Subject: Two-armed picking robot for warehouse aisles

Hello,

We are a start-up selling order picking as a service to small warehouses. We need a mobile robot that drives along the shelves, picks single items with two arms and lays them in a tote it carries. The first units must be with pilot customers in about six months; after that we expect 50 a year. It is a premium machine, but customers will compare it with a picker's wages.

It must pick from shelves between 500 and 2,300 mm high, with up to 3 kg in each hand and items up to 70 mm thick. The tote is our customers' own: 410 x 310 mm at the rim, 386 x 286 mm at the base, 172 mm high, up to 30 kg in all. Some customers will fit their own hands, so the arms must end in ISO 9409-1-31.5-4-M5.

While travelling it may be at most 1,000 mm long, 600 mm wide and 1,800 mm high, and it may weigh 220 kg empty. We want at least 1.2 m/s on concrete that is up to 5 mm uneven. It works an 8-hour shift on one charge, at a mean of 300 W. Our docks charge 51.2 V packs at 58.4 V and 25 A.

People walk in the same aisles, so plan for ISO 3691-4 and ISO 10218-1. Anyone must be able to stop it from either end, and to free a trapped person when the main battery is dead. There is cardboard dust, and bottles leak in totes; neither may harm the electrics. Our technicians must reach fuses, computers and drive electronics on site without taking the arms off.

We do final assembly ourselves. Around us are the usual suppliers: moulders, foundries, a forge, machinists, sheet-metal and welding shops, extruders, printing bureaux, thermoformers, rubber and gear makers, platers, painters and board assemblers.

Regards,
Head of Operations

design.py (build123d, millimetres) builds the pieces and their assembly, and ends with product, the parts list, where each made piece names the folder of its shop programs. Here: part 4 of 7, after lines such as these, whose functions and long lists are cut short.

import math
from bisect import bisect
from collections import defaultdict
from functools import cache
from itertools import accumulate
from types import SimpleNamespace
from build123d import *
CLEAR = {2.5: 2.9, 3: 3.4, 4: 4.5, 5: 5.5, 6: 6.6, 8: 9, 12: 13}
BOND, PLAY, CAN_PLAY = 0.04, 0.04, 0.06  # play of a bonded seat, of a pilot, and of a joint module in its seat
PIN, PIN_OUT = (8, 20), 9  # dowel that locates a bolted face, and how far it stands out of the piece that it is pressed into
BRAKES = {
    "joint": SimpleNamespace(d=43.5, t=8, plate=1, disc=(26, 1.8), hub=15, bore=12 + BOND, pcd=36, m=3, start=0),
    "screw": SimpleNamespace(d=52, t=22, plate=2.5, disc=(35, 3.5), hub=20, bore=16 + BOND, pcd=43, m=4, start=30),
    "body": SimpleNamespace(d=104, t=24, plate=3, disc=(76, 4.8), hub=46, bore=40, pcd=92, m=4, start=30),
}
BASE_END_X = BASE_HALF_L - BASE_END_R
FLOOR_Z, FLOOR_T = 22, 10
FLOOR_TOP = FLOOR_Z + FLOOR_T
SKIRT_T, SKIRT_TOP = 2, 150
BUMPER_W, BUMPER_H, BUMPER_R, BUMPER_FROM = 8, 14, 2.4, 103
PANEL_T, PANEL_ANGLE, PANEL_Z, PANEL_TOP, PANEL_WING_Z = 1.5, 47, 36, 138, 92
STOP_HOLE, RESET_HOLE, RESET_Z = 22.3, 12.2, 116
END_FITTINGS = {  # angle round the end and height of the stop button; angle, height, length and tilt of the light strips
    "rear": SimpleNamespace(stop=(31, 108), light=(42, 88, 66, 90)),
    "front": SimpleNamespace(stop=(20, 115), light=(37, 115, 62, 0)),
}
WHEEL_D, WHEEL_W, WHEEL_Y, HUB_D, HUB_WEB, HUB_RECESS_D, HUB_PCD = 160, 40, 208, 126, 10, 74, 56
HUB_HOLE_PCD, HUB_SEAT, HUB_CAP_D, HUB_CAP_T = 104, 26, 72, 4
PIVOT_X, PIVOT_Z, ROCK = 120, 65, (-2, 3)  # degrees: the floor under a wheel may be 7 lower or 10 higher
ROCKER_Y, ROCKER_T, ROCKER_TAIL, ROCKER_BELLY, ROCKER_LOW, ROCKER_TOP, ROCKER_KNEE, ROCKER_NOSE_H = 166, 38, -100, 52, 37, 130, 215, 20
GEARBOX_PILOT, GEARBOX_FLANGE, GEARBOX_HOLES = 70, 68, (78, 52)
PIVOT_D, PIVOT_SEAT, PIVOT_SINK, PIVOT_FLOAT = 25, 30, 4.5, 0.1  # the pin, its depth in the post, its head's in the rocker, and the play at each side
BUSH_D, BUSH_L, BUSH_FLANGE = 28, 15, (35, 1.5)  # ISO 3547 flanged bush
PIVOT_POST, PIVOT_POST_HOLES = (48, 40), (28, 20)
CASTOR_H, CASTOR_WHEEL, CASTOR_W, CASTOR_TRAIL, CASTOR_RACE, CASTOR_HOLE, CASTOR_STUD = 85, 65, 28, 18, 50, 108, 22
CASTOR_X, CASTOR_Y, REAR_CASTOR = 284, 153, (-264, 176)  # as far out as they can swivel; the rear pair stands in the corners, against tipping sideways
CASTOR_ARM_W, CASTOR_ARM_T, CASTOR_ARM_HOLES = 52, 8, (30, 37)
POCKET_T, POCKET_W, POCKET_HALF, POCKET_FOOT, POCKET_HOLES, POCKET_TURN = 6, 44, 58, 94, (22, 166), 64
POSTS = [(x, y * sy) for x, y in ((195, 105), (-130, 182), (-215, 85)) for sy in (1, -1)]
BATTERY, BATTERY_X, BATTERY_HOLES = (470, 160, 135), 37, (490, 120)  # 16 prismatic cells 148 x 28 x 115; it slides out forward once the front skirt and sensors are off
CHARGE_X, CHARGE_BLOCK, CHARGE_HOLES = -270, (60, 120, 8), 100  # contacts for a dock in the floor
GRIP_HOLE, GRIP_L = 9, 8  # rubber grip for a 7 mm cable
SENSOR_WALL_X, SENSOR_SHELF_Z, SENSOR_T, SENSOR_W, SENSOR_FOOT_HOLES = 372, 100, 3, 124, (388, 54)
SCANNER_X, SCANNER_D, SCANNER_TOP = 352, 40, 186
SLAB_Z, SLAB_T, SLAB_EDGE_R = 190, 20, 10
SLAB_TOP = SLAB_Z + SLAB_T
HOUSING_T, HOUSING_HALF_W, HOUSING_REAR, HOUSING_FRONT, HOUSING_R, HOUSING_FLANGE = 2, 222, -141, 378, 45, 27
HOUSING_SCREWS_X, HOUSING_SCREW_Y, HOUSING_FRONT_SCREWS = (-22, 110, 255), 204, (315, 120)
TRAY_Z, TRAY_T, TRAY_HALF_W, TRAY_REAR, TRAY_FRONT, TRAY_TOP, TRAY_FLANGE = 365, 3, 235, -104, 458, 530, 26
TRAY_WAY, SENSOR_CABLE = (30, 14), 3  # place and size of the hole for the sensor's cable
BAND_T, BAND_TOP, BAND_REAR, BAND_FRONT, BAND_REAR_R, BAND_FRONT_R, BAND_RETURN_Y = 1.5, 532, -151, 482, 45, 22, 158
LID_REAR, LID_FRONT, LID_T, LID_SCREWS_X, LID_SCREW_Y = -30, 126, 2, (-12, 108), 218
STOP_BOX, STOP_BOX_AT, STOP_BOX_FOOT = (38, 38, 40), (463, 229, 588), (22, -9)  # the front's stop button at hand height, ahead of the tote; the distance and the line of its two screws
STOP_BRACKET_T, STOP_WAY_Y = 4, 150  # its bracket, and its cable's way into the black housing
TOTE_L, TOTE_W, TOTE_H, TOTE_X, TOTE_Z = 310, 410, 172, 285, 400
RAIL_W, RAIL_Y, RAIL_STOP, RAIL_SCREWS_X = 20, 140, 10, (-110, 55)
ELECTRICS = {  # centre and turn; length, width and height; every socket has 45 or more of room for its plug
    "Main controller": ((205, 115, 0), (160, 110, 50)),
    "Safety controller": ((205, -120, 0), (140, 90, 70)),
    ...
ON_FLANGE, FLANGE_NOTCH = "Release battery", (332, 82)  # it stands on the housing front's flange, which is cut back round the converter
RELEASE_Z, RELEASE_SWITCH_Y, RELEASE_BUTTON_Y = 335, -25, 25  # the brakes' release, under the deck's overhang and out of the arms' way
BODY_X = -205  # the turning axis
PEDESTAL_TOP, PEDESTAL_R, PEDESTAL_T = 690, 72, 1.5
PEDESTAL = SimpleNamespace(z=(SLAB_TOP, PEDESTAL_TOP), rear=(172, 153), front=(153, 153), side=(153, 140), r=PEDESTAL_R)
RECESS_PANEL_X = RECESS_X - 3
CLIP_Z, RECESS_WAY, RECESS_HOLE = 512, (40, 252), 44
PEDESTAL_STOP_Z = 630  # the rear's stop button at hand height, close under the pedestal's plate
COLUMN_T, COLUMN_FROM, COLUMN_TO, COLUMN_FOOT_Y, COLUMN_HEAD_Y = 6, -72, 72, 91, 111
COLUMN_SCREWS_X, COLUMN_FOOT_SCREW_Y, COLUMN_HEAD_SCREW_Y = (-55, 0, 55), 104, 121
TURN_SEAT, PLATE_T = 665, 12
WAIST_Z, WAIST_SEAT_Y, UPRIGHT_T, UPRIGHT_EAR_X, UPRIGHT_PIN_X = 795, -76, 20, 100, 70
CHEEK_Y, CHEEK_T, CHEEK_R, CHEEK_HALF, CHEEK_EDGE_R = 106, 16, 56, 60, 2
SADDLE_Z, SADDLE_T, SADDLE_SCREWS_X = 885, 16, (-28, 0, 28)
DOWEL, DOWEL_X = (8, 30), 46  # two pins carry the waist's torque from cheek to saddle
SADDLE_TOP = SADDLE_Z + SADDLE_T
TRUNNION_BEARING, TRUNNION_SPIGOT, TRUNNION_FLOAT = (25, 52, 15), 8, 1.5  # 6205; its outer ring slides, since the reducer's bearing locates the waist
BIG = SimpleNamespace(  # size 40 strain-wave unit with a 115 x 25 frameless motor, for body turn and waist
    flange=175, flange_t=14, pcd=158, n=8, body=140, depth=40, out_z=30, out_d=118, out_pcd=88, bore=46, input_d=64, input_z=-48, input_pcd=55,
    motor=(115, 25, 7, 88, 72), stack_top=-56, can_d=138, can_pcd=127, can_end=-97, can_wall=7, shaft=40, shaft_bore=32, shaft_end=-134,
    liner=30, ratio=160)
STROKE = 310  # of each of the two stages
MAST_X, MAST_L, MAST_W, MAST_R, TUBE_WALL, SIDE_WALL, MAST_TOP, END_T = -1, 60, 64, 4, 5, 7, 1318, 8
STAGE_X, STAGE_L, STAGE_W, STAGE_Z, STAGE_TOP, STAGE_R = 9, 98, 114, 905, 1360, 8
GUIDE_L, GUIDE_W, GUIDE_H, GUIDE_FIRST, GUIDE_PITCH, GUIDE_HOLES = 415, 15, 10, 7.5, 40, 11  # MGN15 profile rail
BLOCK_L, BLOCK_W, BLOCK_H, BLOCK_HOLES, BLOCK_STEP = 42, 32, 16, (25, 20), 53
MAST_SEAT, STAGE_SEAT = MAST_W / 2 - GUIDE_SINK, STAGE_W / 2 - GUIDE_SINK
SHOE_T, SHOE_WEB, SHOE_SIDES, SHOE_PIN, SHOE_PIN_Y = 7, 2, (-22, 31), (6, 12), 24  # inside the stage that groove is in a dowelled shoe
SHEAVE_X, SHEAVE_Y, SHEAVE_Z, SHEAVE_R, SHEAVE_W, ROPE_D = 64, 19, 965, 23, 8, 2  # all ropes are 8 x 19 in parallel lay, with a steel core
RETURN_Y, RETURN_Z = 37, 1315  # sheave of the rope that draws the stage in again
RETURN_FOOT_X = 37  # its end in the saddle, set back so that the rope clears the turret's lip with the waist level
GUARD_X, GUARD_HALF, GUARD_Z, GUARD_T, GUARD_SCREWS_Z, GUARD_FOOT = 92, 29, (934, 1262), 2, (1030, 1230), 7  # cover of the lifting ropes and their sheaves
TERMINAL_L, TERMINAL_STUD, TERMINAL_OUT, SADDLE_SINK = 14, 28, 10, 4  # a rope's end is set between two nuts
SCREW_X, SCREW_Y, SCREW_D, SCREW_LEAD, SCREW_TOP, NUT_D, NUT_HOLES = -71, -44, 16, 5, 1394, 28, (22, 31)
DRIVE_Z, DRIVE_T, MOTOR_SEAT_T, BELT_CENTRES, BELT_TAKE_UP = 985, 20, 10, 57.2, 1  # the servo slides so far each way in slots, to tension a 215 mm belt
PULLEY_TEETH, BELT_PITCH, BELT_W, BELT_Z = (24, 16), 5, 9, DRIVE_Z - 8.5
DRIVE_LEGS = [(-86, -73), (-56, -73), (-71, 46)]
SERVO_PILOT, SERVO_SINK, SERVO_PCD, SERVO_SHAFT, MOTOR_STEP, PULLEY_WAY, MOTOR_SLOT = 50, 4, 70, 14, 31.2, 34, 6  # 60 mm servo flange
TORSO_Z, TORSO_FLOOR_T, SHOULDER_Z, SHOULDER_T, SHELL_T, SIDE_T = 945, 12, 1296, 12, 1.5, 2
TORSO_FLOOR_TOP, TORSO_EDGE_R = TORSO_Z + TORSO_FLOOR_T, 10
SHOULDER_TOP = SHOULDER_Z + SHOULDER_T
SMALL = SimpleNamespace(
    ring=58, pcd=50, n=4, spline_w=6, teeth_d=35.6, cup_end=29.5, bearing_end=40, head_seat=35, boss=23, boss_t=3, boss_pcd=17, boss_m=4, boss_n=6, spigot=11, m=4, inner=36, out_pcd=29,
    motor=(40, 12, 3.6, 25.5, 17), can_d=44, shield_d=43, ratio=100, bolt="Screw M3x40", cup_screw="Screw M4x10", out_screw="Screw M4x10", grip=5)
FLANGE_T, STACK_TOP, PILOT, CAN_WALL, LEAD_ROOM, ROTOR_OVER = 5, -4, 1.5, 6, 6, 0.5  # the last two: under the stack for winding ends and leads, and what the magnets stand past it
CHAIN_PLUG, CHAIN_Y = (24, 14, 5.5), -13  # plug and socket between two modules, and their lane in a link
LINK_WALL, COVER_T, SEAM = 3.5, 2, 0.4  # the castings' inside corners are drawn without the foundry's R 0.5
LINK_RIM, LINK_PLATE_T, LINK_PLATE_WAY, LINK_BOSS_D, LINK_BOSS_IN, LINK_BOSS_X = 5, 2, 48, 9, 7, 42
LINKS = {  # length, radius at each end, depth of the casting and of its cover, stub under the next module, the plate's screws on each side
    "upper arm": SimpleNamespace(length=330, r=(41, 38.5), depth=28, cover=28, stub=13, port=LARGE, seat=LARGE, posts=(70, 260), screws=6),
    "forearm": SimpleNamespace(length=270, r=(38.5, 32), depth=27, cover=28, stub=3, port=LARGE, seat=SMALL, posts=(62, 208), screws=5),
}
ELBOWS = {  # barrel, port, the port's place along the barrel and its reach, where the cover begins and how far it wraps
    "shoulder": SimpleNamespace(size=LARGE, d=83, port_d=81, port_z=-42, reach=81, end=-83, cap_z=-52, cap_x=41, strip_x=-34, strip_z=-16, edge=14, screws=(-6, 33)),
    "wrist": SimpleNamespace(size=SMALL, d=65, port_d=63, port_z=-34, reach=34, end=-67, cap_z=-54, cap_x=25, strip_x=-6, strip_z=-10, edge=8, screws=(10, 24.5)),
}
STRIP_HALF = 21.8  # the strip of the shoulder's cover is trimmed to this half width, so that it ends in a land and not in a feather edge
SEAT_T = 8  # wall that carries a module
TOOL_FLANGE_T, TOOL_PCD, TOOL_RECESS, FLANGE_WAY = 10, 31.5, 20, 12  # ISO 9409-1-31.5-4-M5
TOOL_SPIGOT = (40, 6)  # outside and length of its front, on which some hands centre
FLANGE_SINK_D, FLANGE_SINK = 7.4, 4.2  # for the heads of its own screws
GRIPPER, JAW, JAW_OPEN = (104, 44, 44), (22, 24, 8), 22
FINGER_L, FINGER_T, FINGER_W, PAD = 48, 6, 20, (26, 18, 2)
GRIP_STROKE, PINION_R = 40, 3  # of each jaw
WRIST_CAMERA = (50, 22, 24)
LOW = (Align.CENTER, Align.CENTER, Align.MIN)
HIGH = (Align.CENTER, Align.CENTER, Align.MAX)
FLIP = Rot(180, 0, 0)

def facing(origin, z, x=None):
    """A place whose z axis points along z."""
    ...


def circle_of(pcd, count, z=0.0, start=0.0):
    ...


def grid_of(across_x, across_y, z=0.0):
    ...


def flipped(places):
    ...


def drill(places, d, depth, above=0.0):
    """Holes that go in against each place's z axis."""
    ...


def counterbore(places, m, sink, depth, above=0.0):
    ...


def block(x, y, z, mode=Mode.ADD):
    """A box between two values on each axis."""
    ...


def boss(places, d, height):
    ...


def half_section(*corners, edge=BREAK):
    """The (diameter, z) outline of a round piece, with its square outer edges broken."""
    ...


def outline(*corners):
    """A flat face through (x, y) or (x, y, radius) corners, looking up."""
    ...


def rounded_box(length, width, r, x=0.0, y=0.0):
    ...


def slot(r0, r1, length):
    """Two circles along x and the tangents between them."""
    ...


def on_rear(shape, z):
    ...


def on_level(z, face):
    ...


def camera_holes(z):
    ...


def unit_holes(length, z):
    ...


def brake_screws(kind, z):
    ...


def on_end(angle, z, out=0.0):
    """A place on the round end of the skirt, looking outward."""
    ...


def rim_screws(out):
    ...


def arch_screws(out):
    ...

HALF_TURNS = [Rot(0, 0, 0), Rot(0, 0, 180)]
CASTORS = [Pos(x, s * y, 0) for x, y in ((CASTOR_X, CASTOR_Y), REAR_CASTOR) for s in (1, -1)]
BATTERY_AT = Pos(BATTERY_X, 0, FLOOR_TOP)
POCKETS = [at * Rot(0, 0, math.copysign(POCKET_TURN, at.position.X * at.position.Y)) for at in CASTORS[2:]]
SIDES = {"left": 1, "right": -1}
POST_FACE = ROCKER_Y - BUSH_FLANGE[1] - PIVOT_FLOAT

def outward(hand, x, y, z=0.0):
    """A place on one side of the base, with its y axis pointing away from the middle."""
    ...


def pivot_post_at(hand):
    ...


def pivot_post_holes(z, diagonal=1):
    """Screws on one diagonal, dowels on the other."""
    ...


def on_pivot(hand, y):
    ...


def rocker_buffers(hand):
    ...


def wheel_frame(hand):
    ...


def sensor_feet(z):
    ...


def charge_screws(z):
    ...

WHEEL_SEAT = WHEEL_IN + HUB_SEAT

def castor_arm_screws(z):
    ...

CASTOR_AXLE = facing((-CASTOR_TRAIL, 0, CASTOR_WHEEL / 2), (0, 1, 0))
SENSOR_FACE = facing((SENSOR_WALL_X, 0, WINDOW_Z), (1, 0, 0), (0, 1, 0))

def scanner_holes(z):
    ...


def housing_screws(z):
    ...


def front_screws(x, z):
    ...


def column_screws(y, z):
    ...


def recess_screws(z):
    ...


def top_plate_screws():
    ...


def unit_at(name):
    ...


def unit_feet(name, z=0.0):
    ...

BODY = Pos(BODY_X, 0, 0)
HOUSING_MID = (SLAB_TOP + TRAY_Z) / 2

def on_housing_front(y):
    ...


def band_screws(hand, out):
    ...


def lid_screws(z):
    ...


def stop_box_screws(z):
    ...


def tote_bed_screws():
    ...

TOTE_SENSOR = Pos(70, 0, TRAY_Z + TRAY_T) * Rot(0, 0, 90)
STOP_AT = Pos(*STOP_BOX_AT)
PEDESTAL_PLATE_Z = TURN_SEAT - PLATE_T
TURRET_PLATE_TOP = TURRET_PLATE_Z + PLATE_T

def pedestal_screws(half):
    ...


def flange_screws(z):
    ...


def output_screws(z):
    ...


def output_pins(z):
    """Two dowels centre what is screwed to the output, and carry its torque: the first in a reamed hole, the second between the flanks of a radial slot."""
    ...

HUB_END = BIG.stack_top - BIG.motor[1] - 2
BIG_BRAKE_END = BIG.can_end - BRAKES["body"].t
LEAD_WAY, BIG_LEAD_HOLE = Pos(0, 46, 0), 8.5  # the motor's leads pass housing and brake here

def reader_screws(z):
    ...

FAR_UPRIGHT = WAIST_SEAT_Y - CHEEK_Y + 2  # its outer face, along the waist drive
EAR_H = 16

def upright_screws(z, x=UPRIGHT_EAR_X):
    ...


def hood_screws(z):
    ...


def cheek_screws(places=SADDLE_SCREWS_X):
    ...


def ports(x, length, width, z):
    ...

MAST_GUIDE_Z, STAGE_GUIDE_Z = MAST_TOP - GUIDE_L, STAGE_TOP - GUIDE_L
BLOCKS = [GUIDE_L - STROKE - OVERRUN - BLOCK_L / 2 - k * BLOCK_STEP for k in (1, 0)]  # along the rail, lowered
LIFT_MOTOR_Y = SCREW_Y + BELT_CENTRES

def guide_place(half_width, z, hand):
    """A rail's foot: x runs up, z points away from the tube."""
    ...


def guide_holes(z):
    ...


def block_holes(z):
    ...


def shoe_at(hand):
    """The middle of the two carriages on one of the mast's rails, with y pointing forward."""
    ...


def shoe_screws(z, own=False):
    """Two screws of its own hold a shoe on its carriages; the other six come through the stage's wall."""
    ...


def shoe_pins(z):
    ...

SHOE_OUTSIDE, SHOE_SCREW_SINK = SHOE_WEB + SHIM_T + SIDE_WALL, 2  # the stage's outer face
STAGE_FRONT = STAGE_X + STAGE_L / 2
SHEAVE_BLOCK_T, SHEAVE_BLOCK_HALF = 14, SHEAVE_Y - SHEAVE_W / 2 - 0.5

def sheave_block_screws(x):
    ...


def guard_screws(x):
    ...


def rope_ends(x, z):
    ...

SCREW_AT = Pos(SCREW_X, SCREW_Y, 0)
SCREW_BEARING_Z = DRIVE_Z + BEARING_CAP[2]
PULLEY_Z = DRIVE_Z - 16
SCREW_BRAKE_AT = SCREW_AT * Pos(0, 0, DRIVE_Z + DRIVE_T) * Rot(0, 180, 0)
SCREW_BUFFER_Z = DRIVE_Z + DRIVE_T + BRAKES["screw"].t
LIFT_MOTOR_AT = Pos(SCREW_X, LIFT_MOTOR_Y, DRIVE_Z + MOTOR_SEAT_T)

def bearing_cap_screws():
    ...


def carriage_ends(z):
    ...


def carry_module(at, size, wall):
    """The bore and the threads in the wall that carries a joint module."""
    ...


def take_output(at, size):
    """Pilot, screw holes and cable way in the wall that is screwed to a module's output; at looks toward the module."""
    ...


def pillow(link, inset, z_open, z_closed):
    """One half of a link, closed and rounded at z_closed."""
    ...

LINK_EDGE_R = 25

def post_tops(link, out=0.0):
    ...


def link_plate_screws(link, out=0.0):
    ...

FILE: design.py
@cache
def link_casting(name):
    """A trough with a barrel at each end, before it is machined; its inner face lies on z = 0."""
    link = LINKS[name]
    ends = [(Pos(0, 0, 0), link.r[0] - 0.4, PILOT + link.port.grip), (Pos(link.length, 0, link.stub), link.r[1] - 0.4, SEAT_T)]
    with BuildPart() as casting:
        add(pillow(link, 0, -link.depth, 0))
        for at, r, _ in ends:
            with Locations(at):
                Cylinder(r, link.depth + at.position.Z - 1, align=HIGH)
        with BuildPart(mode=Mode.SUBTRACT) as room:
            extrude(on_level(-LINK_WALL, slot(link.r[0] - LINK_RIM, link.r[1] - LINK_RIM, link.length)), -link.depth)
            fillet(room.edges().group_by(Axis.Z)[-1], LINK_EDGE_R - LINK_RIM - 1)
            drill(link_plate_screws(link), LINK_BOSS_D, link.depth)
        for at, r, wall in ends:
            drill([at * Pos(0, 0, -wall)], 2 * (r - LINK_RIM + 0.6), 60)
            with Locations(at):
                Cylinder(r - 1, wall, align=HIGH)
        with Locations(*[at * FLIP for at in post_tops(link)]):
            Cone(4.5, 6, link.depth + link.cover - COVER_T - 2, align=LOW)
    return casting.part


@cache
def make_link(name):
    link = LINKS[name]
    with BuildPart() as arm:
        add(link_casting(name))
        take_output(Pos(), link.port)
        carry_module(Pos(link.length, 0, link.stub), link.seat, SEAT_T)
        drill(post_tops(link), 3, 10)
        drill(link_plate_screws(link), 4, 11)
    return arm.part


@cache
def make_link_plate(name):
    link, inset = LINKS[name], COVER_T + 0.2
    with BuildPart() as plate:
        extrude(on_level(-link.depth, slot(link.r[0] - inset, link.r[1] - inset, link.length)), -LINK_PLATE_T)
        drill([Pos(x, 0, -link.depth) for x in (0, link.length)], LINK_PLATE_WAY, LINK_PLATE_T)
        drill([Pos(x, 0, -link.depth) for x in link.posts], 12, LINK_PLATE_T)
        drill(link_plate_screws(link, LINK_PLATE_T), CLEAR[4], LINK_PLATE_T)
    return plate.part


@cache
def make_chain_plug():
    length, width, height = CHAIN_PLUG
    with BuildPart() as plug:  # drawn mated
        extrude(Plane.YZ * outline((-width / 2, -height / 2), (width / 2, -height / 2, 1), (width / 2, height / 2, 2), (-width / 2, height / 2)), length / 2, both=True)
    return plug.part


@cache
def make_link_cover(name):
    link = LINKS[name]
    rim, crown = -link.depth - SEAM, -link.depth - link.cover
    with BuildPart() as cover:
        add(pillow(link, 0, rim, crown))
        add(pillow(link, COVER_T, rim, crown), mode=Mode.SUBTRACT)
        drill(post_tops(link), CLEAR[3], 1, COVER_T + 1)
    return cover.part


def port_of(elbow, x=None):
    """The face by which an elbow hangs on the module before it, looking toward that module."""
    return facing((elbow.reach if x is None else x, 0, elbow.port_z), (1, 0, 0), (0, 0, 1))


def elbow_body(elbow, inset):
    with BuildPart() as body:
        Cylinder(elbow.d / 2 - inset, -elbow.end - inset, align=HIGH)
        fillet(body.edges().group_by(Axis.Z)[0], elbow.edge - inset)
        with Locations(port_of(elbow, 0)):
            Cylinder(elbow.port_d / 2 - inset, elbow.reach, align=LOW)
    return body.part


def cover_outline(elbow, gap):
    """What the cover takes of an elbow: its end, and a strip across from the port."""
    return Plane.XZ * outline((elbow.cap_x - gap, -120), (elbow.cap_x - gap, elbow.cap_z - gap, 5 - gap), (elbow.strip_x - gap, elbow.cap_z - gap, 4 + gap), (elbow.strip_x - gap, elbow.strip_z - gap, 3 - gap), (-60, elbow.strip_z - gap), (-60, -120))


def elbow_screws(elbow, z):
    return [Pos(elbow.screws[0], s * elbow.screws[1], z) * FLIP for s in (1, -1)]


def elbow_posts(elbow):
    """The ribs that take the cover's screws run out into the wall."""
    x, y = elbow.screws
    with BuildSketch() as posts:
        for s in (1, -1):
            SlotCenterPoint((1.3 * x, 1.3 * s * y), (x, s * y), 8.4)
    return posts.sketch


@cache
def elbow_room(name):
    """What the two cores leave free in an elbow: along its barrel, and along its port."""
    elbow = ELBOWS[name]
    seat_x = elbow.reach - PILOT - elbow.size.grip
    with BuildPart() as barrel:
        with Locations((0, 0, -SEAT_T)):
            Cylinder(elbow.d / 2 - LINK_WALL, 100, align=HIGH)
        block((seat_x, 100), (-50, 50), (-120, 0), Mode.SUBTRACT)
        if name == "shoulder":
            block((-elbow.d / 2, 0), (-21, 21), (-SEAT_T - 100, elbow.strip_z))  # leaves no feather edge under the cover's strip
        extrude(elbow_posts(elbow), elbow.cap_z, mode=Mode.SUBTRACT)
    with BuildPart() as port:
        with Locations(port_of(elbow, seat_x)):
            Cylinder(elbow.size.out_pcd / 2 + elbow.size.m + 0.5, 140, align=HIGH)
    return barrel.part, port.part


def neck_groove(elbow):
    """The ring that lightens the shoulder's long port."""
    with BuildPart() as groove:
        revolve(half_section((52, 2), (elbow.port_d - 8, 2), (elbow.port_d - 9, elbow.cap_x + 5 - elbow.reach), (53, elbow.cap_x + 5 - elbow.reach), edge=0), Axis.Z)
    return port_of(elbow) * groove.part


@cache
def elbow_casting(name):
    elbow = ELBOWS[name]
    with BuildPart() as casting:
        add(elbow_body(elbow, 0))
        add(list(elbow_room(name)), mode=Mode.SUBTRACT)
        extrude(cover_outline(elbow, 0), 60, both=True, mode=Mode.SUBTRACT)
        if name == "shoulder":
            add(neck_groove(elbow), mode=Mode.SUBTRACT)
    return casting.part


@cache
def make_elbow(name):
    elbow = ELBOWS[name]
    with BuildPart() as housing:
        add(elbow_casting(name))
        take_output(port_of(elbow), elbow.size)
        carry_module(Pos(), elbow.size, SEAT_T)
        drill(elbow_screws(elbow, elbow.cap_z), 3, 10)
    return housing.part


@cache
def make_elbow_cover(name):
    elbow = ELBOWS[name]
    with BuildPart() as cover:
        add(elbow_body(elbow, 0))
        with BuildPart(mode=Mode.SUBTRACT):
            add(elbow_body(elbow, COVER_T))
            extrude(elbow_posts(elbow), -120, mode=Mode.SUBTRACT)
        extrude(cover_outline(elbow, SEAM), 60, both=True, mode=Mode.INTERSECT)
        if name == "shoulder":
            for s in (1, -1):
                extrude(Plane.YZ * outline((s * STRIP_HALF, 0), (s * STRIP_HALF, elbow.cap_z - SEAM, 4), (s * elbow.d, elbow.cap_z - SEAM), (s * elbow.d, 0)), elbow.d, dir=(-1, 0, 0), mode=Mode.SUBTRACT)
        with Locations(*elbow_screws(elbow, elbow.cap_z)):
            Cylinder(4, 1, align=LOW)  # feet
        counterbore(elbow_screws(elbow, elbow.end), 3, elbow.cap_z - elbow.end - 4, elbow.cap_z - elbow.end)
    return cover.part


# ================================================================ hand, from the tool flange's face
def tool_screws(z):
    return circle_of(TOOL_PCD, 4, z, 45)


def flange_bolts(z):
    return circle_of(SMALL.out_pcd, 4, z)[1:]


@cache
def make_tool_flange():
    back = PILOT - TOOL_FLANGE_T
    with BuildPart() as flange:  # ISO 9409-1-31.5-4-M5
        revolve(half_section((FLANGE_WAY, back), (SMALL.inner + PLAY, back), (SMALL.inner + PLAY, -TOOL_FLANGE_T), (63, -TOOL_FLANGE_T), (63, -TOOL_SPIGOT[1]), (TOOL_SPIGOT[0], -TOOL_SPIGOT[1]), (TOOL_SPIGOT[0], 0), (TOOL_RECESS, 0), (TOOL_RECESS, -3), (FLANGE_WAY, -3)), Axis.Z)
        drill(flange_bolts(0), CLEAR[SMALL.m], -back)
        drill(flange_bolts(0), FLANGE_SINK_D, FLANGE_SINK)
        drill(tool_screws(0), 5, TOOL_FLANGE_T)
        drill([Pos(TOOL_PCD / 2, 0, 0)], 5.02, 5)
    return flange.part


def wrist_camera_screws(y):
    return [facing((s * 20, y, GRIPPER[2] - 13), (0, 1, 0)) for s in (1, -1)]


@cache
def make_gripper_case():
    length, width, height = GRIPPER
    with BuildPart() as case:
        extrude(rounded_box(length, width, 8), height)
        boss([Pos(0, 0, -2.5)], TOOL_RECESS - 0.04, 2.5)
        counterbore(tool_screws(height), 5, height - 10, height)
        drill([Pos(0, 0, -2.5) * FLIP], 8, 12)  # socket
        drill([Pos(TOOL_PCD / 2, 0, 0) * FLIP], 5.05, 6)
        drill(wrist_camera_screws(width / 2), 3, 6)
        block((-GRIP_STROKE - 10, GRIP_STROKE + 10), (-5.03, 5.03), (height - 13.1, height - 7.03), Mode.SUBTRACT)  # room for the racks
        drill([Pos(0, 0, height - 13)], 2 * PINION_R + 0.06, 12)
        for s in (1, -1):  # the jaws' tracks
            block((s * 1, s * (GRIP_STROKE + 10)), (-3.03, 3.03), (height - 4, height), Mode.SUBTRACT)
            block((s * 1, s * (GRIP_STROKE + 10)), (-5.03, 5.03), (height - 7.03, height - 3.97), Mode.SUBTRACT)
    return case.part


@cache
def make_gripper_pinion():
    with BuildPart() as pinion:  # its teeth are drawn as a smooth face
        boss([Pos(0, 0, GRIPPER[2] - 24.9)], 2 * PINION_R, 17.8)
    return pinion.part


def finger_screws(z):
    return [Pos(16, s * 5, z) for s in (1, -1)]


JAW_TOP = GRIPPER[2] + JAW[2]


@cache
def make_gripper_jaw():
    """From the gripping face outward."""
    with BuildPart() as jaw:
        block((1, 1 + JAW[0]), (-JAW[1] / 2, JAW[1] / 2), (GRIPPER[2] + 0.05, JAW_TOP))
        block((1, 10), (-3, 3), (GRIPPER[2] - 5, GRIPPER[2] + 1))
        block((1, 10), (-5, 5), (GRIPPER[2] - 7, GRIPPER[2] - 4))
        block((1, 10), (PINION_R + 0.05, 5), (GRIPPER[2] - 10, GRIPPER[2] - 6))
        block((-GRIP_STROKE - 5, 10), (PINION_R + 0.05, 5), (GRIPPER[2] - 13, GRIPPER[2] - 8))  # rack
        drill(finger_screws(JAW_TOP), 3, 6)
    return jaw.part


@cache
def make_finger():
    face, tip = PAD[2], JAW_TOP + FINGER_L
    with BuildPart() as finger:
        extrude(Plane.XZ * outline((face, JAW_TOP), (22, JAW_TOP), (22, JAW_TOP + 5, 1), (face + FINGER_T + 1, JAW_TOP + 5, 3.5), (face + FINGER_T - 2, tip, 2), (face, tip)), FINGER_W / 2, both=True)
        drill(finger_screws(JAW_TOP + 5), CLEAR[3], 5)
    return finger.part


@cache
def make_finger_pad():
    with BuildPart() as pad:
        extrude(rounded_box(PAD[0], PAD[1], 3), PAD[2])
    return pad.part


@cache
def make_wrist_camera():
    length, width, height = WRIST_CAMERA
    with BuildPart() as camera:
        extrude(on_level(GRIPPER[2] - height, rounded_box(length, width, 3, 0, (GRIPPER[1] + width) / 2)), height)
        drill([Pos(s * 9, (GRIPPER[1] + width) / 2, GRIPPER[2]) for s in (1, -1)], 9, 1)
        counterbore(wrist_camera_screws(GRIPPER[1] / 2 + width), 3, width - 6, width)
    return camera.part


# ================================================================ where each copy goes, on which body, and in which order
PLACES, BODIES = defaultdict(list), defaultdict(list)
JOINS, JOINTS, COUPLES, DRIVES, STOPS, TOOLS, ORDER = [], [], [], [], [], [], []
UP, DOWN, AHEAD, ASTERN = (0, 0, 1), (0, 0, -1), (1, 0, 0), (-1, 0, 0)
HERE = Pos()


def xyz(v):
    return [round(c, 4) + 0.0 for c in v]


def spot(at, *point):
    return xyz((at * Pos(*point)).position)


def along(at, way=UP):
    return xyz((at * Pos(*way)).position - at.position)


def copy(piece, body, at=HERE):
    PLACES[piece].append(at)
    BODIES[body].append(f"{piece}-{len(PLACES[piece])}")
    return BODIES[body][-1]


def step(steps, names, way=None, travel=80):
    steps.append({"put": names, "from": xyz(way), "travel": travel} if way and steps else {"put": names})
    return names


def put(steps, piece, body, at=HERE, way=None, travel=80):
    """Places one copy, or one at each of several places, as the next step."""
    names = step(steps, [copy(piece, body, one) for one in (at if isinstance(at, list) else [at])], way, travel)
    return names if isinstance(at, list) else names[0]


def fasten(steps, screw, body, places, at=HERE, reach=5):
    """Screws and nuts come in along their own axes, from reach beyond their length."""
    ways = defaultdict(list)
    for place in places:
        ways[tuple(along(at * place))].append(at * place)
    length = float(screw.rpartition("x")[2]) if "x" in screw else 20
    return [name for way, same in ways.items() for name in put(steps, screw, body, same, way, length + reach)]


def put_group(steps, name, inner, way=None, travel=150, path=None):
    """What was built aside goes in as one."""
    steps.append({"group": name, "steps": inner})
    if path:
        steps.append({"put": ["@" + name], "path": [xyz(move) for move in path]})
    elif len(steps) == 1:
        steps.append({"put": ["@" + name]})
    else:
        step(steps, ["@" + name], way, travel)


def join(kind, first, *others):
    JOINS.extend([first, other, kind] for other in others)


def put_clinched(steps, piece, body, at, nuts, way, travel):
    """A sheet with its nuts pressed in; nuts gives, for each thread, the places on the sheet's far face."""
    inner = []
    sheet = put(inner, piece, body, at)
    for m, places in nuts.items():
        join("press", sheet, *fasten(inner, f"Clinch nut M{m}", body, places, reach=-12))
    put_group(steps, f"{sheet} with nuts".lower(), inner, way, travel)
    return sheet


def press_pins(steps, piece, body, places):
    """Dowels in one face of a piece; the places look out of it."""
    join("press", piece, *put(steps, "Dowel 8x20", body, [at * Pos(0, 0, PIN_OUT - PIN[1]) for at in places], along(places[0]), 25))


def joint(name, kind, on, at, **more):
    """A joint moves the body of its own name."""
    JOINTS.append({"name": name, "type": kind, "on": on, "moves": name, "at": spot(at, 0, 0, 0), "axis": along(at), **more})


def bearing(steps, name, fixed, turning_body, at, way):
    return step(steps, [copy(f"{name} outer ring", fixed, at), copy(f"{name} inner ring", turning_body, at)], way, 60)


def put_brake(steps, kind, fixed, turning_body, at, z=0.0):
    """A brake on the face at z; gives its hub, which is bonded to the shaft."""
    name, face = f"{kind.capitalize()} brake", at * Pos(0, 0, z)
    return step(steps, [copy(name, fixed, at), copy(f"{name} disc", turning_body, face), copy(f"{name} hub", turning_body, face)], along(at, DOWN), 50)[2]


def stop_button(steps, body, at, behind):
    button = put(steps, "Stop button", body, at, along(at), 30)
    put(steps, "Stop contacts", body, at * Pos(0, 0, -behind), along(at, DOWN), 20)
    return button


def panel_button(steps, body, at, behind):
    put(steps, "Panel button", body, at, along(at), 30)
    fasten(steps, "Button nut", body, [at * Pos(0, 0, -behind) * FLIP])


# ---------------------------------------------------------------- base
def lay_castor(steps, number, body, t):
    """A castor under a plate t thick."""
    at, fork, wheel = CASTORS[number - 1], f"castor {number}", f"castor wheel {number}"
    step(steps, [copy("Castor stem", body, at), copy("Castor fork", fork, at), copy("Castor wheel", wheel, at * CASTOR_AXLE)], DOWN, 60)
    fasten(steps, "Nut M12", body, [Pos(0, 0, CASTOR_H + t)], at)
    joint(fork, "hinge", body, at * Pos(0, 0, CASTOR_H - 12))
    joint(wheel, "hinge", fork, at * CASTOR_AXLE)


def lay_rear_castor(number, pocket):
    steps = []
    put(steps, "Castor pocket", "base", pocket)
    lay_castor(steps, number, "base", POCKET_T)
    put_group(ORDER, f"castor {number}", steps, UP, 120)
    fasten(ORDER, "Screw M6x16", "base", grid_of(*POCKET_HOLES, FLOOR_TOP + POCKET_T), pocket)


def lay_sensors(end, turn):
    steps = []
    put(steps, "Sensor bracket", "base", turn)
    put(steps, "Depth camera", "base", turn * SENSOR_FACE, along(turn, AHEAD), 40)
    fasten(steps, "Screw M3x8", "base", flipped(camera_holes(-SENSOR_T)), turn * SENSOR_FACE)
    step(steps, [copy("Scanner", "base", turn), copy("Scanner window", "base", turn * Pos(SCANNER_X, 0, SKIRT_TOP - 4))], UP)
    fasten(steps, "Screw M3x8", "base", flipped(scanner_holes(SENSOR_SHELF_Z - SENSOR_T)), turn)
    put_group(ORDER, f"{end} sensors", steps, UP)
    fasten(ORDER, "Screw M5x12", "base", sensor_feet(FLOOR_TOP + SENSOR_T), turn)

def lay_drive(number, side, hand):
    at, rocker, wheel, steps, standing, rolling = wheel_frame(hand), f"{side} suspension", f"{side} wheel", [], [], []
    post_at, arm_at, out, back = pivot_post_at(hand), outward(hand, CASTOR_X, CASTOR_Y), along(at), along(at, DOWN)
    joint(rocker, "hinge", "base", facing(on_pivot(hand, ROCKER_Y + BUSH_L).position, (0, 1, 0)), range=list(ROCK), holds_by="load")
    buffers = put(ORDER, "Rocker buffer", "base", rocker_buffers(hand), UP, 20)
    beam = put(steps, f"Rocker {side}", rocker)
    for bush in (on_pivot(hand, ROCKER_Y) * FLIP, on_pivot(hand, ROCKER_Y + ROCKER_T - PIVOT_SINK)):
        join("press", beam, put(steps, "Pivot bush", rocker, bush, along(bush), 25))
    put(steps, "Castor arm", rocker, arm_at, DOWN, 20)
    fasten(steps, "Button screw M8x25", rocker, castor_arm_screws(CASTOR_H), arm_at)
    lay_castor(steps, number, rocker, CASTOR_ARM_T)
    motor = step(steps, [copy("Gearmotor", rocker, at), copy("Gearmotor flange", wheel, at)], back, 90)
    fasten(steps, "Screw M5x35", rocker, grid_of(*GEARBOX_HOLES, ROCKER_T - 12), at)
    put(steps, "Pivot pin", "base", on_pivot(hand, POST_FACE), out, 80)
    press_pins(standing, put(standing, "Pivot post", "base", post_at), "base", [post_at * hole for hole in flipped(pivot_post_holes(FLOOR_TOP, -1))])
    put_group(steps, f"{side} pivot post", standing, back, 40)
    fasten(steps, "Screw M8x25", "base", [on_pivot(hand, POST_FACE - PIVOT_POST[1]) * FLIP])
    hub = put(rolling, "Wheel hub", wheel, at)
    join("glue", hub, put(rolling, "Tyre", wheel, at, out, 50))
    put_group(steps, wheel, rolling, out, 50)
    put(steps, "Hub cap", wheel, at * Pos(0, 0, WHEEL_SEAT + HUB_WEB), out, 10)
    fasten(steps, "Button screw M5x25", wheel, circle_of(HUB_PCD, 6, WHEEL_SEAT + HUB_WEB + HUB_CAP_T), at)
    put_group(ORDER, f"{side} drive", steps, UP, 160)
    fasten(ORDER, "Button screw M8x25", "base", flipped(pivot_post_holes(FLOOR_Z)), post_at)
    joint(wheel, "hinge", rocker, facing(at.position, (0, 1, 0)))
    STOPS.extend({"joint": rocker, "at": end, "between": [beam, buffer]} for end, buffer in zip(ROCK, buffers))
    DRIVES.append({"joint": wheel, "by": motor, "rated": 19, "peak": 55, "speed": 1100, "brake": True})  # 1.27 N m x 16 x 0.94


def lay_skirt(end, turn):
    steps, fit = [], END_FITTINGS[end]
    skirt = put(steps, f"Skirt {end}", "base", turn)
    join("weld", skirt, put(steps, "Skirt lip", "base", turn, UP, 20))
    join("glue", skirt, put(steps, f"Panel {end}", "base", turn, along(turn, AHEAD), 30))
    for s in (1, -1):
        at = turn * Pos(BASE_END_X, 0, 0) * Rot(0, 0, s * fit.light[0]) * Pos(-BASE_END_X, 0, 0)
        join("glue", skirt, put(steps, f"Light strip {end}", "base", at, along(at, ASTERN), 20))
    stop_button(steps, "base", turn * on_end(*fit.stop, PANEL_T), PANEL_T + SKIRT_T + 0.36)
    if end == "rear":
        panel_button(steps, "base", turn * on_end(0, RESET_Z, PANEL_T), PANEL_T + SKIRT_T + 0.1)
    put_group(ORDER, f"{end} skirt", steps, along(turn, AHEAD), 350)
    steps = []
    join("glue", put(steps, "Bumper", "base", turn), put(steps, "Rubber rim", "base", turn, DOWN, 10))
    put_group(ORDER, f"{end} bumper", steps, along(turn, AHEAD), 320)
    fasten(ORDER, "Sunk screw M4x20", "base", rim_screws(BUMPER_W), turn)


def lay_unit(steps, piece, body, at, length, screw="Screw M4x10"):
    put(steps, piece, body, at, along(at), 90)
    fasten(steps, screw, body, unit_holes(length, 2), at)


def lay_base():
    join("press", put(ORDER, "Floor plate", "base"), put(ORDER, "Cable grip", "base", Pos(CHARGE_X, 0, FLOOR_TOP - GRIP_L), UP, 12))
    put(ORDER, "Charging contacts", "base", HERE, DOWN, 12)
    fasten(ORDER, "Button screw M5x12", "base", charge_screws(FLOOR_Z - CHARGE_BLOCK[2] / 2))
    for number, (side, hand) in enumerate(SIDES.items(), 1):
        lay_drive(number, side, hand)
    for number, pocket in enumerate(POCKETS, 3):
        lay_rear_castor(number, pocket)
    for end, turn in zip(("front", "rear"), HALF_TURNS):
        lay_sensors(end, turn)
    put(ORDER, "Battery", "base", BATTERY_AT, UP, 160)
    fasten(ORDER, "Screw M6x12", "base", grid_of(*BATTERY_HOLES, 3), BATTERY_AT)
    put(ORDER, "Post", "base", [Pos(x, y, FLOOR_TOP) for x, y in POSTS], UP)
    fasten(ORDER, "Button screw M8x25", "base", [Pos(x, y, FLOOR_Z) * FLIP for x, y in POSTS])
    for end, turn in zip(("front", "rear"), HALF_TURNS):
        lay_skirt(end, turn)
    for turn in HALF_TURNS:
        put(ORDER, "Wheel arch", "base", turn, along(turn, (0, 1, 0)), 60)
        fasten(ORDER, "Screw M4x20", "base", arch_screws(BUMPER_W), turn)
    steps = []
    plate = put(steps, "Top plate", "base")
    low, high = SLAB_TOP + HOUSING_T, TRAY_Z - HOUSING_T
    for hand, turn in ((1, HERE), (-1, FLIP)):
        nuts = [at for at in housing_screws(low) + flipped(housing_screws(high)) if at.position.Y * hand > 0]
        put_clinched(steps, "Housing side", "base", Pos(0, 0, HOUSING_MID) * turn, {4: nuts}, UP, 40)
    nuts = front_screws(HOUSING_FRONT_SCREWS[0], low) + flipped(front_screws(HOUSING_FRONT - 15, high) + unit_feet(ON_FLANGE, -HOUSING_T))
    front = put_clinched(steps, "Housing front", "base", HERE, {4: nuts}, UP, 170)
    join("snap", front, put(steps, "Stop grommet", "base", on_housing_front(STOP_WAY_Y), AHEAD, 10))
    fasten(steps, "Button screw M4x25", "base", flipped(housing_screws(SLAB_Z) + front_screws(HOUSING_FRONT_SCREWS[0], SLAB_Z)))
    join("glue", plate, put(steps, "Window curb", "base", HERE, UP, 20))
    put_group(ORDER, "top plate", steps, UP, 60)
    fasten(ORDER, "Sunk screw M8x35", "base", top_plate_screws())
    switch = on_housing_front(RELEASE_SWITCH_Y)
    put(ORDER, "Release switch", "base", switch, AHEAD, 30)
    put(ORDER, "Release contacts", "base", switch * Pos(0, 0, -HOUSING_T), ASTERN, 20)
    panel_button(ORDER, "base", on_housing_front(RELEASE_BUTTON_Y), HOUSING_T)
    ORDER.append({"put": [copy(ON_FLANGE, "base", unit_at(ON_FLANGE))], "path": [[0, 0, 12], [-20, 0, 0], [0, 0, 150]]})  # in under the upper flange
    fasten(ORDER, "Screw M4x8", "base", unit_feet(ON_FLANGE, 2))
    for piece, (_, sizes) in ELECTRICS.items():
        if piece != ON_FLANGE:
            lay_unit(ORDER, piece, "base", unit_at(piece), sizes[0])


def lay_deck():
    steps = []
    nuts = {4: flipped(lid_screws(TRAY_TOP - TRAY_T) + [TOTE_SENSOR * at for at in unit_holes(30, -TRAY_T)]), 6: flipped(band_screws(1, -TRAY_T) + band_screws(-1, -TRAY_T))}
    tray = put_clinched(steps, "Deck tray", "base", HERE, nuts, None, 0)
    join("snap", tray, put(steps, "Tray grommet", "base", Pos(TRAY_WAY[0], 0, TRAY_Z + TRAY_T), UP, 10))
    rails = put(steps, "Tote rail", "base", [Pos(0, s * RAIL_Y, 0) for s in (1, -1)], UP, 60)
    put(steps, "Tote guide", "base", [outward(hand, TOTE_X + x, 0) for x in RAIL_SCREWS_X for hand in (1, -1)], AHEAD, 310)
    fasten(steps, "Button screw M5x16", "base", tote_bed_screws())
    lay_unit(steps, "Tote sensor", "base", TOTE_SENSOR, 30, "Screw M4x8")
    put_group(ORDER, "deck", steps, path=[(0, 0, 6), (600, 0, 0)])
    fasten(ORDER, "Screw M4x8", "base", housing_screws(TRAY_Z + TRAY_T) + front_screws(HOUSING_FRONT - 15, TRAY_Z + TRAY_T))
    join("glue", tray, put(ORDER, "Tray seal", "base", HERE, AHEAD, 10))
    for side, hand in (("left", 1), ("right", -1)):
        put(ORDER, f"Deck band {side}", "base", HERE, (0, hand, 0), 100)
        fasten(ORDER, "Button screw M6x10", "base", band_screws(hand, BAND_T)[:2 if hand > 0 else 4])
    steps = []
    put(steps, "Stop bracket", "base")
    put(steps, "Stop box", "base", STOP_AT, UP, 30)
    fasten(steps, "Button screw M4x10", "base", flipped(stop_box_screws(-STOP_BRACKET_T)), STOP_AT)
    put(steps, "Stop box button", "base", STOP_AT * Pos(0, 0, STOP_BOX[2]), UP, 30)
    put_group(ORDER, "front stop", steps, (0, 1, 0), 60)
    fasten(ORDER, "Button screw M6x12", "base", band_screws(1, BAND_T + STOP_BRACKET_T)[2:])
    put(ORDER, "Deck lid", "base", HERE, UP, 10)
    fasten(ORDER, "Button screw M4x8", "base", lid_screws(TRAY_TOP + LID_T))
    join("rests", put(ORDER, "Tote", "base", Pos(TOTE_X, 0, TOTE_Z), UP, 160), *rails)


# ---------------------------------------------------------------- pedestal and waist
TURN = BODY * Pos(0, 0, TURN_SEAT)
WAIST = facing((BODY_X, WAIST_SEAT_Y, WAIST_Z), (0, -1, 0), (1, 0, 0))


def big_drive(name, fixed, at, speed):
    """Builds the drive of body turn or waist aside, and gives its steps."""
    rotor, steps, spinning, still, back = f"{name} rotor", [], [], [], along(at, DOWN)
    _, output, shaft = step(steps, [copy("Body reducer housing", fixed, at), copy("Body reducer output", name, at), copy("Body reducer input", rotor, at)])
    stack = at * Pos(0, 0, BIG.stack_top)
    hub, magnets = put(spinning, "Rotor hub", rotor, at), put(spinning, "Body rotor", rotor, stack, back)
    put_group(steps, rotor, spinning, back, 30)
    fasten(steps, "Screw M4x40", rotor, flipped(circle_of(BIG.input_pcd, 4, HUB_END)), at)
    housing, stator = put(still, "Body motor housing", fixed, at), put(still, "Body stator", fixed, stack, along(at))
    join("press", housing, put(still, "Body lead sleeve", fixed, at * LEAD_WAY * Pos(0, 0, BIG.can_end), back, 10))
    put_group(steps, f"{name} stator", still, back, 110)
    fasten(steps, "Screw M5x65", fixed, flipped(circle_of(BIG.can_pcd, 4, BIG.can_end)), at)
    brake_hub = put_brake(steps, "body", fixed, rotor, at, BIG.can_end)
    fasten(steps, "Screw M4x30", fixed, flipped(brake_screws("body", BIG_BRAKE_END)), at)
    ring, _ = step(steps, [copy("Body encoder ring", rotor, at * Pos(0, 0, BIG_BRAKE_END - 9)), copy("Body encoder reader", fixed, at)], back, 30)
    fasten(steps, "Screw M3x16", fixed, flipped(reader_screws(BIG_BRAKE_END - 11)), at)
    press_pins(steps, output, name, [at * pin for pin in output_pins(BIG.out_z)])
    join("glue", hub, magnets, brake_hub, ring)
    join("glue", housing, stator)
    joint(rotor, "hinge", fixed, at)
    COUPLES.append({"follows": rotor, "drive": name, "ratio": -BIG.ratio, "between": [shaft, output], "unit": True})
    DRIVES.append({"joint": name, "by": [stator, magnets], "rated": 294, "peak": 647, "speed": speed, "brake": True})  # the reducer's limits; the motor gives 4.3 N m
    return steps


def lay_pedestal():
    put(ORDER, "Pedestal column", "base", [BODY * turn for turn in HALF_TURNS], UP, 60)
    fasten(ORDER, "Screw M8x25", "base", [turn * at for turn in HALF_TURNS for at in column_screws(COLUMN_FOOT_SCREW_Y, SLAB_TOP + COLUMN_T)], BODY)
    steps, way = [], BODY * facing((RECESS_PANEL_X + PEDESTAL_T / 2, *RECESS_WAY), AHEAD)
    join("snap", put(steps, "Recess panel", "base", BODY), put(steps, "Recess grommet", "base", way, AHEAD, 10))
    put_group(ORDER, "recess panel", steps, UP, 60)
    fasten(ORDER, "Screw M4x10", "base", recess_screws(SLAB_TOP + PEDESTAL_T), BODY, 250)
    put(ORDER, "Pedestal plate", "base", BODY, UP, 30)
    fasten(ORDER, "Screw M6x20", "base", [turn * at for turn in HALF_TURNS for at in column_screws(COLUMN_HEAD_SCREW_Y, TURN_SEAT)], BODY)
    fasten(ORDER, "Screw M4x10", "base", flipped(recess_screws(PEDESTAL_PLATE_Z - PEDESTAL_T)), BODY)
    put_group(ORDER, "turn drive", big_drive("turn", "base", TURN, 60), UP, 160)
    fasten(ORDER, "Screw M6x25", "base", flange_screws(BIG.flange_t), TURN)
    steps, clip = [], BODY * on_rear(PEDESTAL, CLIP_Z)
    put(steps, "Pedestal cover rear", "base", BODY)
    put(steps, "Cable clip", "base", clip * Pos(0, 0, -PEDESTAL_T) * FLIP, along(clip, DOWN), 30)
    fasten(steps, "Button screw M6x12", "base", [clip])
    fasten(steps, "Nut M6", "base", [clip * Pos(0, 0, -PEDESTAL_T - 1) * FLIP])
    stop_button(steps, "base", BODY * on_rear(PEDESTAL, PEDESTAL_STOP_Z), PEDESTAL_T)
    put_group(ORDER, "rear cover", steps, ASTERN, 200)
    put(ORDER, "Pedestal cover front", "base", BODY, UP, 480)
    fasten(ORDER, "Button screw M5x10", "base", pedestal_screws("rear") + pedestal_screws("front"), BODY)
    joint("turn", "hinge", "base", TURN, range=[-180, 180])


def lay_waist():
    steps = []
    plate = put(steps, "Turret plate", "turn", BODY)
    join("glue", plate, put(steps, "Turn liner", "turn", BODY * Pos(0, 0, TURRET_PLATE_TOP), UP, 190))
    press_pins(steps, plate, "turn", [BODY * at for at in upright_screws(TURRET_PLATE_TOP, UPRIGHT_PIN_X)])
    put_group(ORDER, "turret plate", steps, UP, 190)
    fasten(ORDER, "Screw M6x16", "turn", output_screws(BIG.out_z + PLATE_T - 6.5), TURN)
    steps, far = [], WAIST * Pos(0, 0, FAR_UPRIGHT) * Rot(0, 180, 0)
    put(steps, "Drive upright", "turn", WAIST)
    put_group(steps, "waist drive", big_drive("waist", "turn", WAIST, 30), along(WAIST), 160)
    fasten(steps, "Screw M6x30", "turn", flange_screws(BIG.flange_t), WAIST)
    put_group(ORDER, "drive upright", steps, UP, 40)
    put(ORDER, "Bearing upright", "turn", far, UP, 200)
    fasten(ORDER, "Screw M8x25", "turn", upright_screws(TURRET_PLATE_TOP + EAR_H), BODY)
    for half, way in (("rear", ASTERN), ("front", AHEAD)):
        put(ORDER, f"Waist cover {half}", "turn", BODY, way, 120)
    fasten(ORDER, "Screw M4x12", "turn", hood_screws(TURRET_PLATE_TOP + 4), BODY)
    right, left = WAIST * Pos(0, 0, BIG.out_z), far * Pos(0, 0, 2)
    put(ORDER, "Drive cheek", "waist", right, along(right), 40)
    fasten(ORDER, "Screw M6x16", "waist", output_screws(CHEEK_T - 10.5), right)
    steps = []  # the trunnion is pressed in on the bench, with the inner ring on the anvil; the outer ring then slides into the upright
    _, inner = bearing(steps, "Trunnion bearing", "turn", "waist", far * Pos(0, 0, -TRUNNION_BEARING[2]), None)
    join("press", put(steps, "Trunnion", "waist", left, along(left), 40), inner)
    put_group(ORDER, "trunnion", steps, along(left), 40)
    put(ORDER, "Bearing cheek", "waist", left, along(left), 40)
    fasten(ORDER, "Sunk screw M8x30", "waist", [Pos(0, 0, CHEEK_T)], left)
    joint("waist", "hinge", "turn", facing(WAIST.position, (0, 1, 0)), range=[0, 90], after={"lift": 50})
    return [at * screw * Pos(0, 0, -6.5) for at in (right, left) for screw in cheek_screws()], [right * at * Pos(0, 0, -DOWEL[1]) for at in cheek_screws((DOWEL_X, -DOWEL_X))]


# ---------------------------------------------------------------- lift and torso
def lay_guides(steps, fixed, moving, half_width, z):
    for hand in (1, -1):
        at = BODY * guide_place(half_width, z, hand)
        blocks = step(steps, [copy("Guide rail", fixed, at), *(copy("Guide block", moving, at * Pos(x, 0, 0)) for x in BLOCKS)], along(at), 30)[1:]
        holes = guide_holes(GUIDE_H - 4.5)
        fasten(steps, "Screw M3x10", fixed, holes[3:], at)
        fasten(steps, "Screw M3x10", fixed, holes[:3], at)
        steps[-1]["aside"] = {name: [0, 0, 4 * GUIDE_PITCH] for name in blocks}  # the carriages are slid off the last three


def lay_rope_ends(steps, body, places, t, piece="Rope terminal"):
    """Each place is on the face that the rope comes from, looking into a plate t thick."""
    for at in (BODY * place for place in places):
        end = []
        terminal = put(end, piece, body, at * Pos(0, 0, -TERMINAL_OUT))
        put(end, "Nut M5", body, at * FLIP, along(at), 35)
        put_group(steps, terminal.lower(), end, along(at, DOWN), 25)
        fasten(steps, "Nut M5", body, [Pos(0, 0, t)], at)


def lay_sheave(steps, name, at, piece="Sheave"):
    step(steps, [copy(f"{piece} hub", "stage", at), copy(piece, name, at)], along(at), 20)
    fasten(steps, "Button screw M5x20", "stage", [Pos(0, 0, SHEAVE_W + 1)], at)
    joint(name, "hinge", "stage", at)


def sheave_seat(hand):
    return facing((SHEAVE_X, hand * SHEAVE_BLOCK_HALF, SHEAVE_Z), (0, hand, 0))


def lay_column(saddle_screws, dowels):
    """Mast, stage and torso frame are built on the bench, from the inside out; the saddle closes their foot last."""
    steps, cap, sheaves, foot = [], [], [], []
    put(steps, "Mast", "waist", BODY)
    lay_guides(steps, "waist", "stage", MAST_SEAT, MAST_GUIDE_Z)
    put(cap, "Mast cap", "waist", BODY)
    lay_rope_ends(cap, "waist", rope_ends(SHEAVE_X - SHEAVE_R, MAST_TOP), END_T)
    put_group(steps, "mast cap", cap, UP, 30)
    fasten(steps, "Screw M6x20", "waist", ports(MAST_X, MAST_L, MAST_W, MAST_TOP + END_T), BODY)
    shoes = [BODY * shoe_at(hand) for hand in (1, -1)]
    for at in shoes:
        put(steps, "Guide shoe", "stage", at, along(at), 20)
        fasten(steps, "Sunk screw M3x6", "stage", shoe_screws(SHOE_WEB, own=True), at)
    stage = put(steps, "Stage", "stage", BODY, UP, 450)  # with 1 of play a side, which the shims then fill
    put(steps, "Guide shim", "stage", shoes, DOWN, 115)
    for at in shoes:  # the screws line the holes up for the dowels, and are tightened after them
        fasten(steps, "Screw M3x12", "stage", shoe_screws(SHOE_OUTSIDE - SHOE_SCREW_SINK), at)
        join("press", stage, *put(steps, "Dowel 6x12", "stage", [at * pin for pin in shoe_pins(SHOE_OUTSIDE - SHOE_SCREW_SINK - SHOE_PIN[1])], along(at), 20))
    lay_guides(steps, "stage", "lift", STAGE_SEAT, STAGE_GUIDE_Z)
    put(sheaves, "Sheave block", "stage", BODY)
    for side, hand in SIDES.items():
        lay_sheave(sheaves, f"{side} sheave", BODY * sheave_seat(hand))
    put_group(steps, "sheaves", sheaves, AHEAD, 40)
    fasten(steps, "Screw M5x12", "stage", sheave_block_screws(STAGE_FRONT + SHEAVE_BLOCK_T / 2), BODY)
    put(steps, "Rope guard", "stage", BODY, AHEAD, 40)
    fasten(steps, "Screw M4x12", "stage", guard_screws(STAGE_FRONT + GUARD_FOOT), BODY, 30)
    lay_torso_frame(steps)
    saddle = put(foot, "Saddle", "waist", BODY)
    join("press", saddle, put(foot, "Trunk grip", "waist", BODY * Pos(MAST_X, 0, SADDLE_TOP - GRIP_L), UP, 12))
    lay_rope_ends(foot, "waist", [Pos(RETURN_FOOT_X, RETURN_Y, SADDLE_TOP) * FLIP], SADDLE_T - SADDLE_SINK, "Return terminal")
    pads = put(foot, "Stage pad", "waist", [BODY * Pos(STAGE_X, s * (STAGE_SEAT - 2), SADDLE_TOP) for s in (1, -1)], UP, 20)
    join("glue", saddle, *pads)
    put_group(steps, "saddle", foot, DOWN, 40)
    fasten(steps, "Screw M6x25", "waist", flipped(ports(MAST_X, MAST_L, MAST_W, SADDLE_Z + 6.5)), BODY)
    put_group(ORDER, "column", steps, UP, 40)
    join("press", saddle, *put(ORDER, "Saddle dowel", "waist", dowels, along(dowels[0]), 35))
    fasten(ORDER, "Screw M6x20", "waist", saddle_screws)
    joint("stage", "slide", "waist", BODY * Pos(MAST_X, 0, SHEAVE_Z), range=[0, STROKE])
    joint("lift", "slide", "stage", BODY * Pos(MAST_X, 0, SHEAVE_Z), range=[0, STROKE])
    STOPS.append({"joint": "stage", "at": 0, "between": [stage, pads[0]]})
    COUPLES.append({"follows": "stage", "drive": "lift", "ratio": 1, "cable": True})


def lift_drive():
    steps, screw_at, motor_at = [], BODY * SCREW_AT, BODY * LIFT_MOTOR_AT
    plate = put(steps, "Drive plate", "lift", BODY)
    outer, inner = bearing(steps, "Screw bearing", "lift", "lift screw", screw_at * Pos(0, 0, SCREW_BEARING_Z), DOWN)
    put(steps, "Bearing cap", "lift", screw_at, DOWN, 10)
    fasten(steps, "Sunk screw M4x12", "lift", bearing_cap_screws(), screw_at)
    brake_hub = put_brake(steps, "screw", "lift", "lift screw", BODY * SCREW_BRAKE_AT)
    fasten(steps, "Screw M4x30", "lift", flipped(brake_screws("screw", -BRAKES["screw"].t)), BODY * SCREW_BRAKE_AT)
    buffer = put(steps, "Screw buffer", "lift", screw_at * Pos(0, 0, SCREW_BUFFER_Z), UP, 20)
    screw, nut = step(steps, [copy("Ball screw", "lift screw", screw_at), copy("Ball nut", "stage", screw_at)], UP, 80)
    motor = step(steps, [copy("Lift servo", "lift", motor_at), copy("Lift servo shaft", "lift motor", motor_at)], UP, 50)
    fasten(steps, "Button screw M5x16", "lift", flipped(circle_of(SERVO_PCD, 4, -MOTOR_SEAT_T, 45)), motor_at)
    put(steps, "Pulley spacer", "lift screw", screw_at * Pos(0, 0, DRIVE_Z), DOWN, 30)
    big = put(steps, "Screw pulley", "lift screw", screw_at * Pos(0, 0, PULLEY_Z + 2), DOWN, 30)
    fasten(steps, "Lock nut", "lift screw", [Pos(0, 0, PULLEY_Z) * FLIP], screw_at)
    small = put(steps, "Motor pulley", "lift motor", BODY * Pos(SCREW_X, LIFT_MOTOR_Y, PULLEY_Z + 2), DOWN, 30)
    belt = copy("Belt", "lift", screw_at * Pos(0, 0, BELT_Z) * Rot(0, 0, 90))
    steps.append({"put": [belt], "in_place": "wound"})
    join("press", plate, outer)
    join("press", screw, inner)
    join("glue", screw, brake_hub)
    join("glue", "Screw brake-1", buffer)
    join("glue", motor[1], small)
    joint("lift screw", "hinge", "lift", screw_at * Pos(0, 0, SCREW_BEARING_Z))
    joint("lift motor", "hinge", "lift", motor_at)
    STOPS.extend({"joint": name, "at": STROKE, "between": [buffer, nut]} for name in ("stage", "lift"))  # the ropes stop the stage with the torso
    COUPLES.append({"follows": "lift screw", "drive": "lift", "ratio": 360 / SCREW_LEAD, "between": [screw, nut], "unit": True})
    COUPLES.append({"follows": "lift motor", "drive": "lift screw", "between": [small, big], "belt": belt})
    DRIVES.append({"joint": "lift", "by": motor, "rated": 2000, "peak": 2700, "speed": 100, "brake": True})  # 1.27 N m x 1.5 on a 5 mm lead, to the driver's current limit; the torso rises twice as fast
    return steps


def carriage_frame(hand):
    return BODY * guide_place(STAGE_SEAT, STAGE_GUIDE_Z, hand)


def lay_torso_frame(steps):
    """Each carriage plate goes onto its own carriages first; the clearance holes in floor and shoulder plate then take up the width between them."""
    floor, top = [], []
    put(floor, "Torso floor", "lift", BODY)
    lay_rope_ends(floor, "lift", [Pos(SHEAVE_X + SHEAVE_R, RETURN_Y, TORSO_FLOOR_TOP) * FLIP], TORSO_FLOOR_T, "Return terminal")
    legs = [BODY * Pos(x, y, 0) for x, y in DRIVE_LEGS]
    put(floor, "Drive spacer", "lift", [at * Pos(0, 0, TORSO_FLOOR_TOP) for at in legs], UP, 30)
    put_group(floor, "lift drive", lift_drive(), UP, 40)
    fasten(floor, "Button screw M5x50", "lift", [at * Pos(0, 0, TORSO_Z) * FLIP for at in legs])
    put_group(steps, "torso floor", floor, UP, 430)
    for at in (carriage_frame(hand) for hand in (1, -1)):
        put(steps, "Carriage plate", "lift", at, along(at), 30)
        fasten(steps, "Screw M3x8", "lift", block_holes(BLOCK_H + 5), at)
    fasten(steps, "Button screw M5x25", "lift", flipped(carriage_ends(TORSO_Z)), BODY)
    PLATES["lift"] = put(top, "Shoulder plate", "lift", BODY)
    lay_rope_ends(top, "lift", rope_ends(SHEAVE_X + SHEAVE_R, SHOULDER_Z), SHOULDER_T)
    put_group(steps, "shoulder plate", top, UP, 110)
    fasten(steps, "Screw M5x25", "lift", carriage_ends(SHOULDER_TOP), BODY)
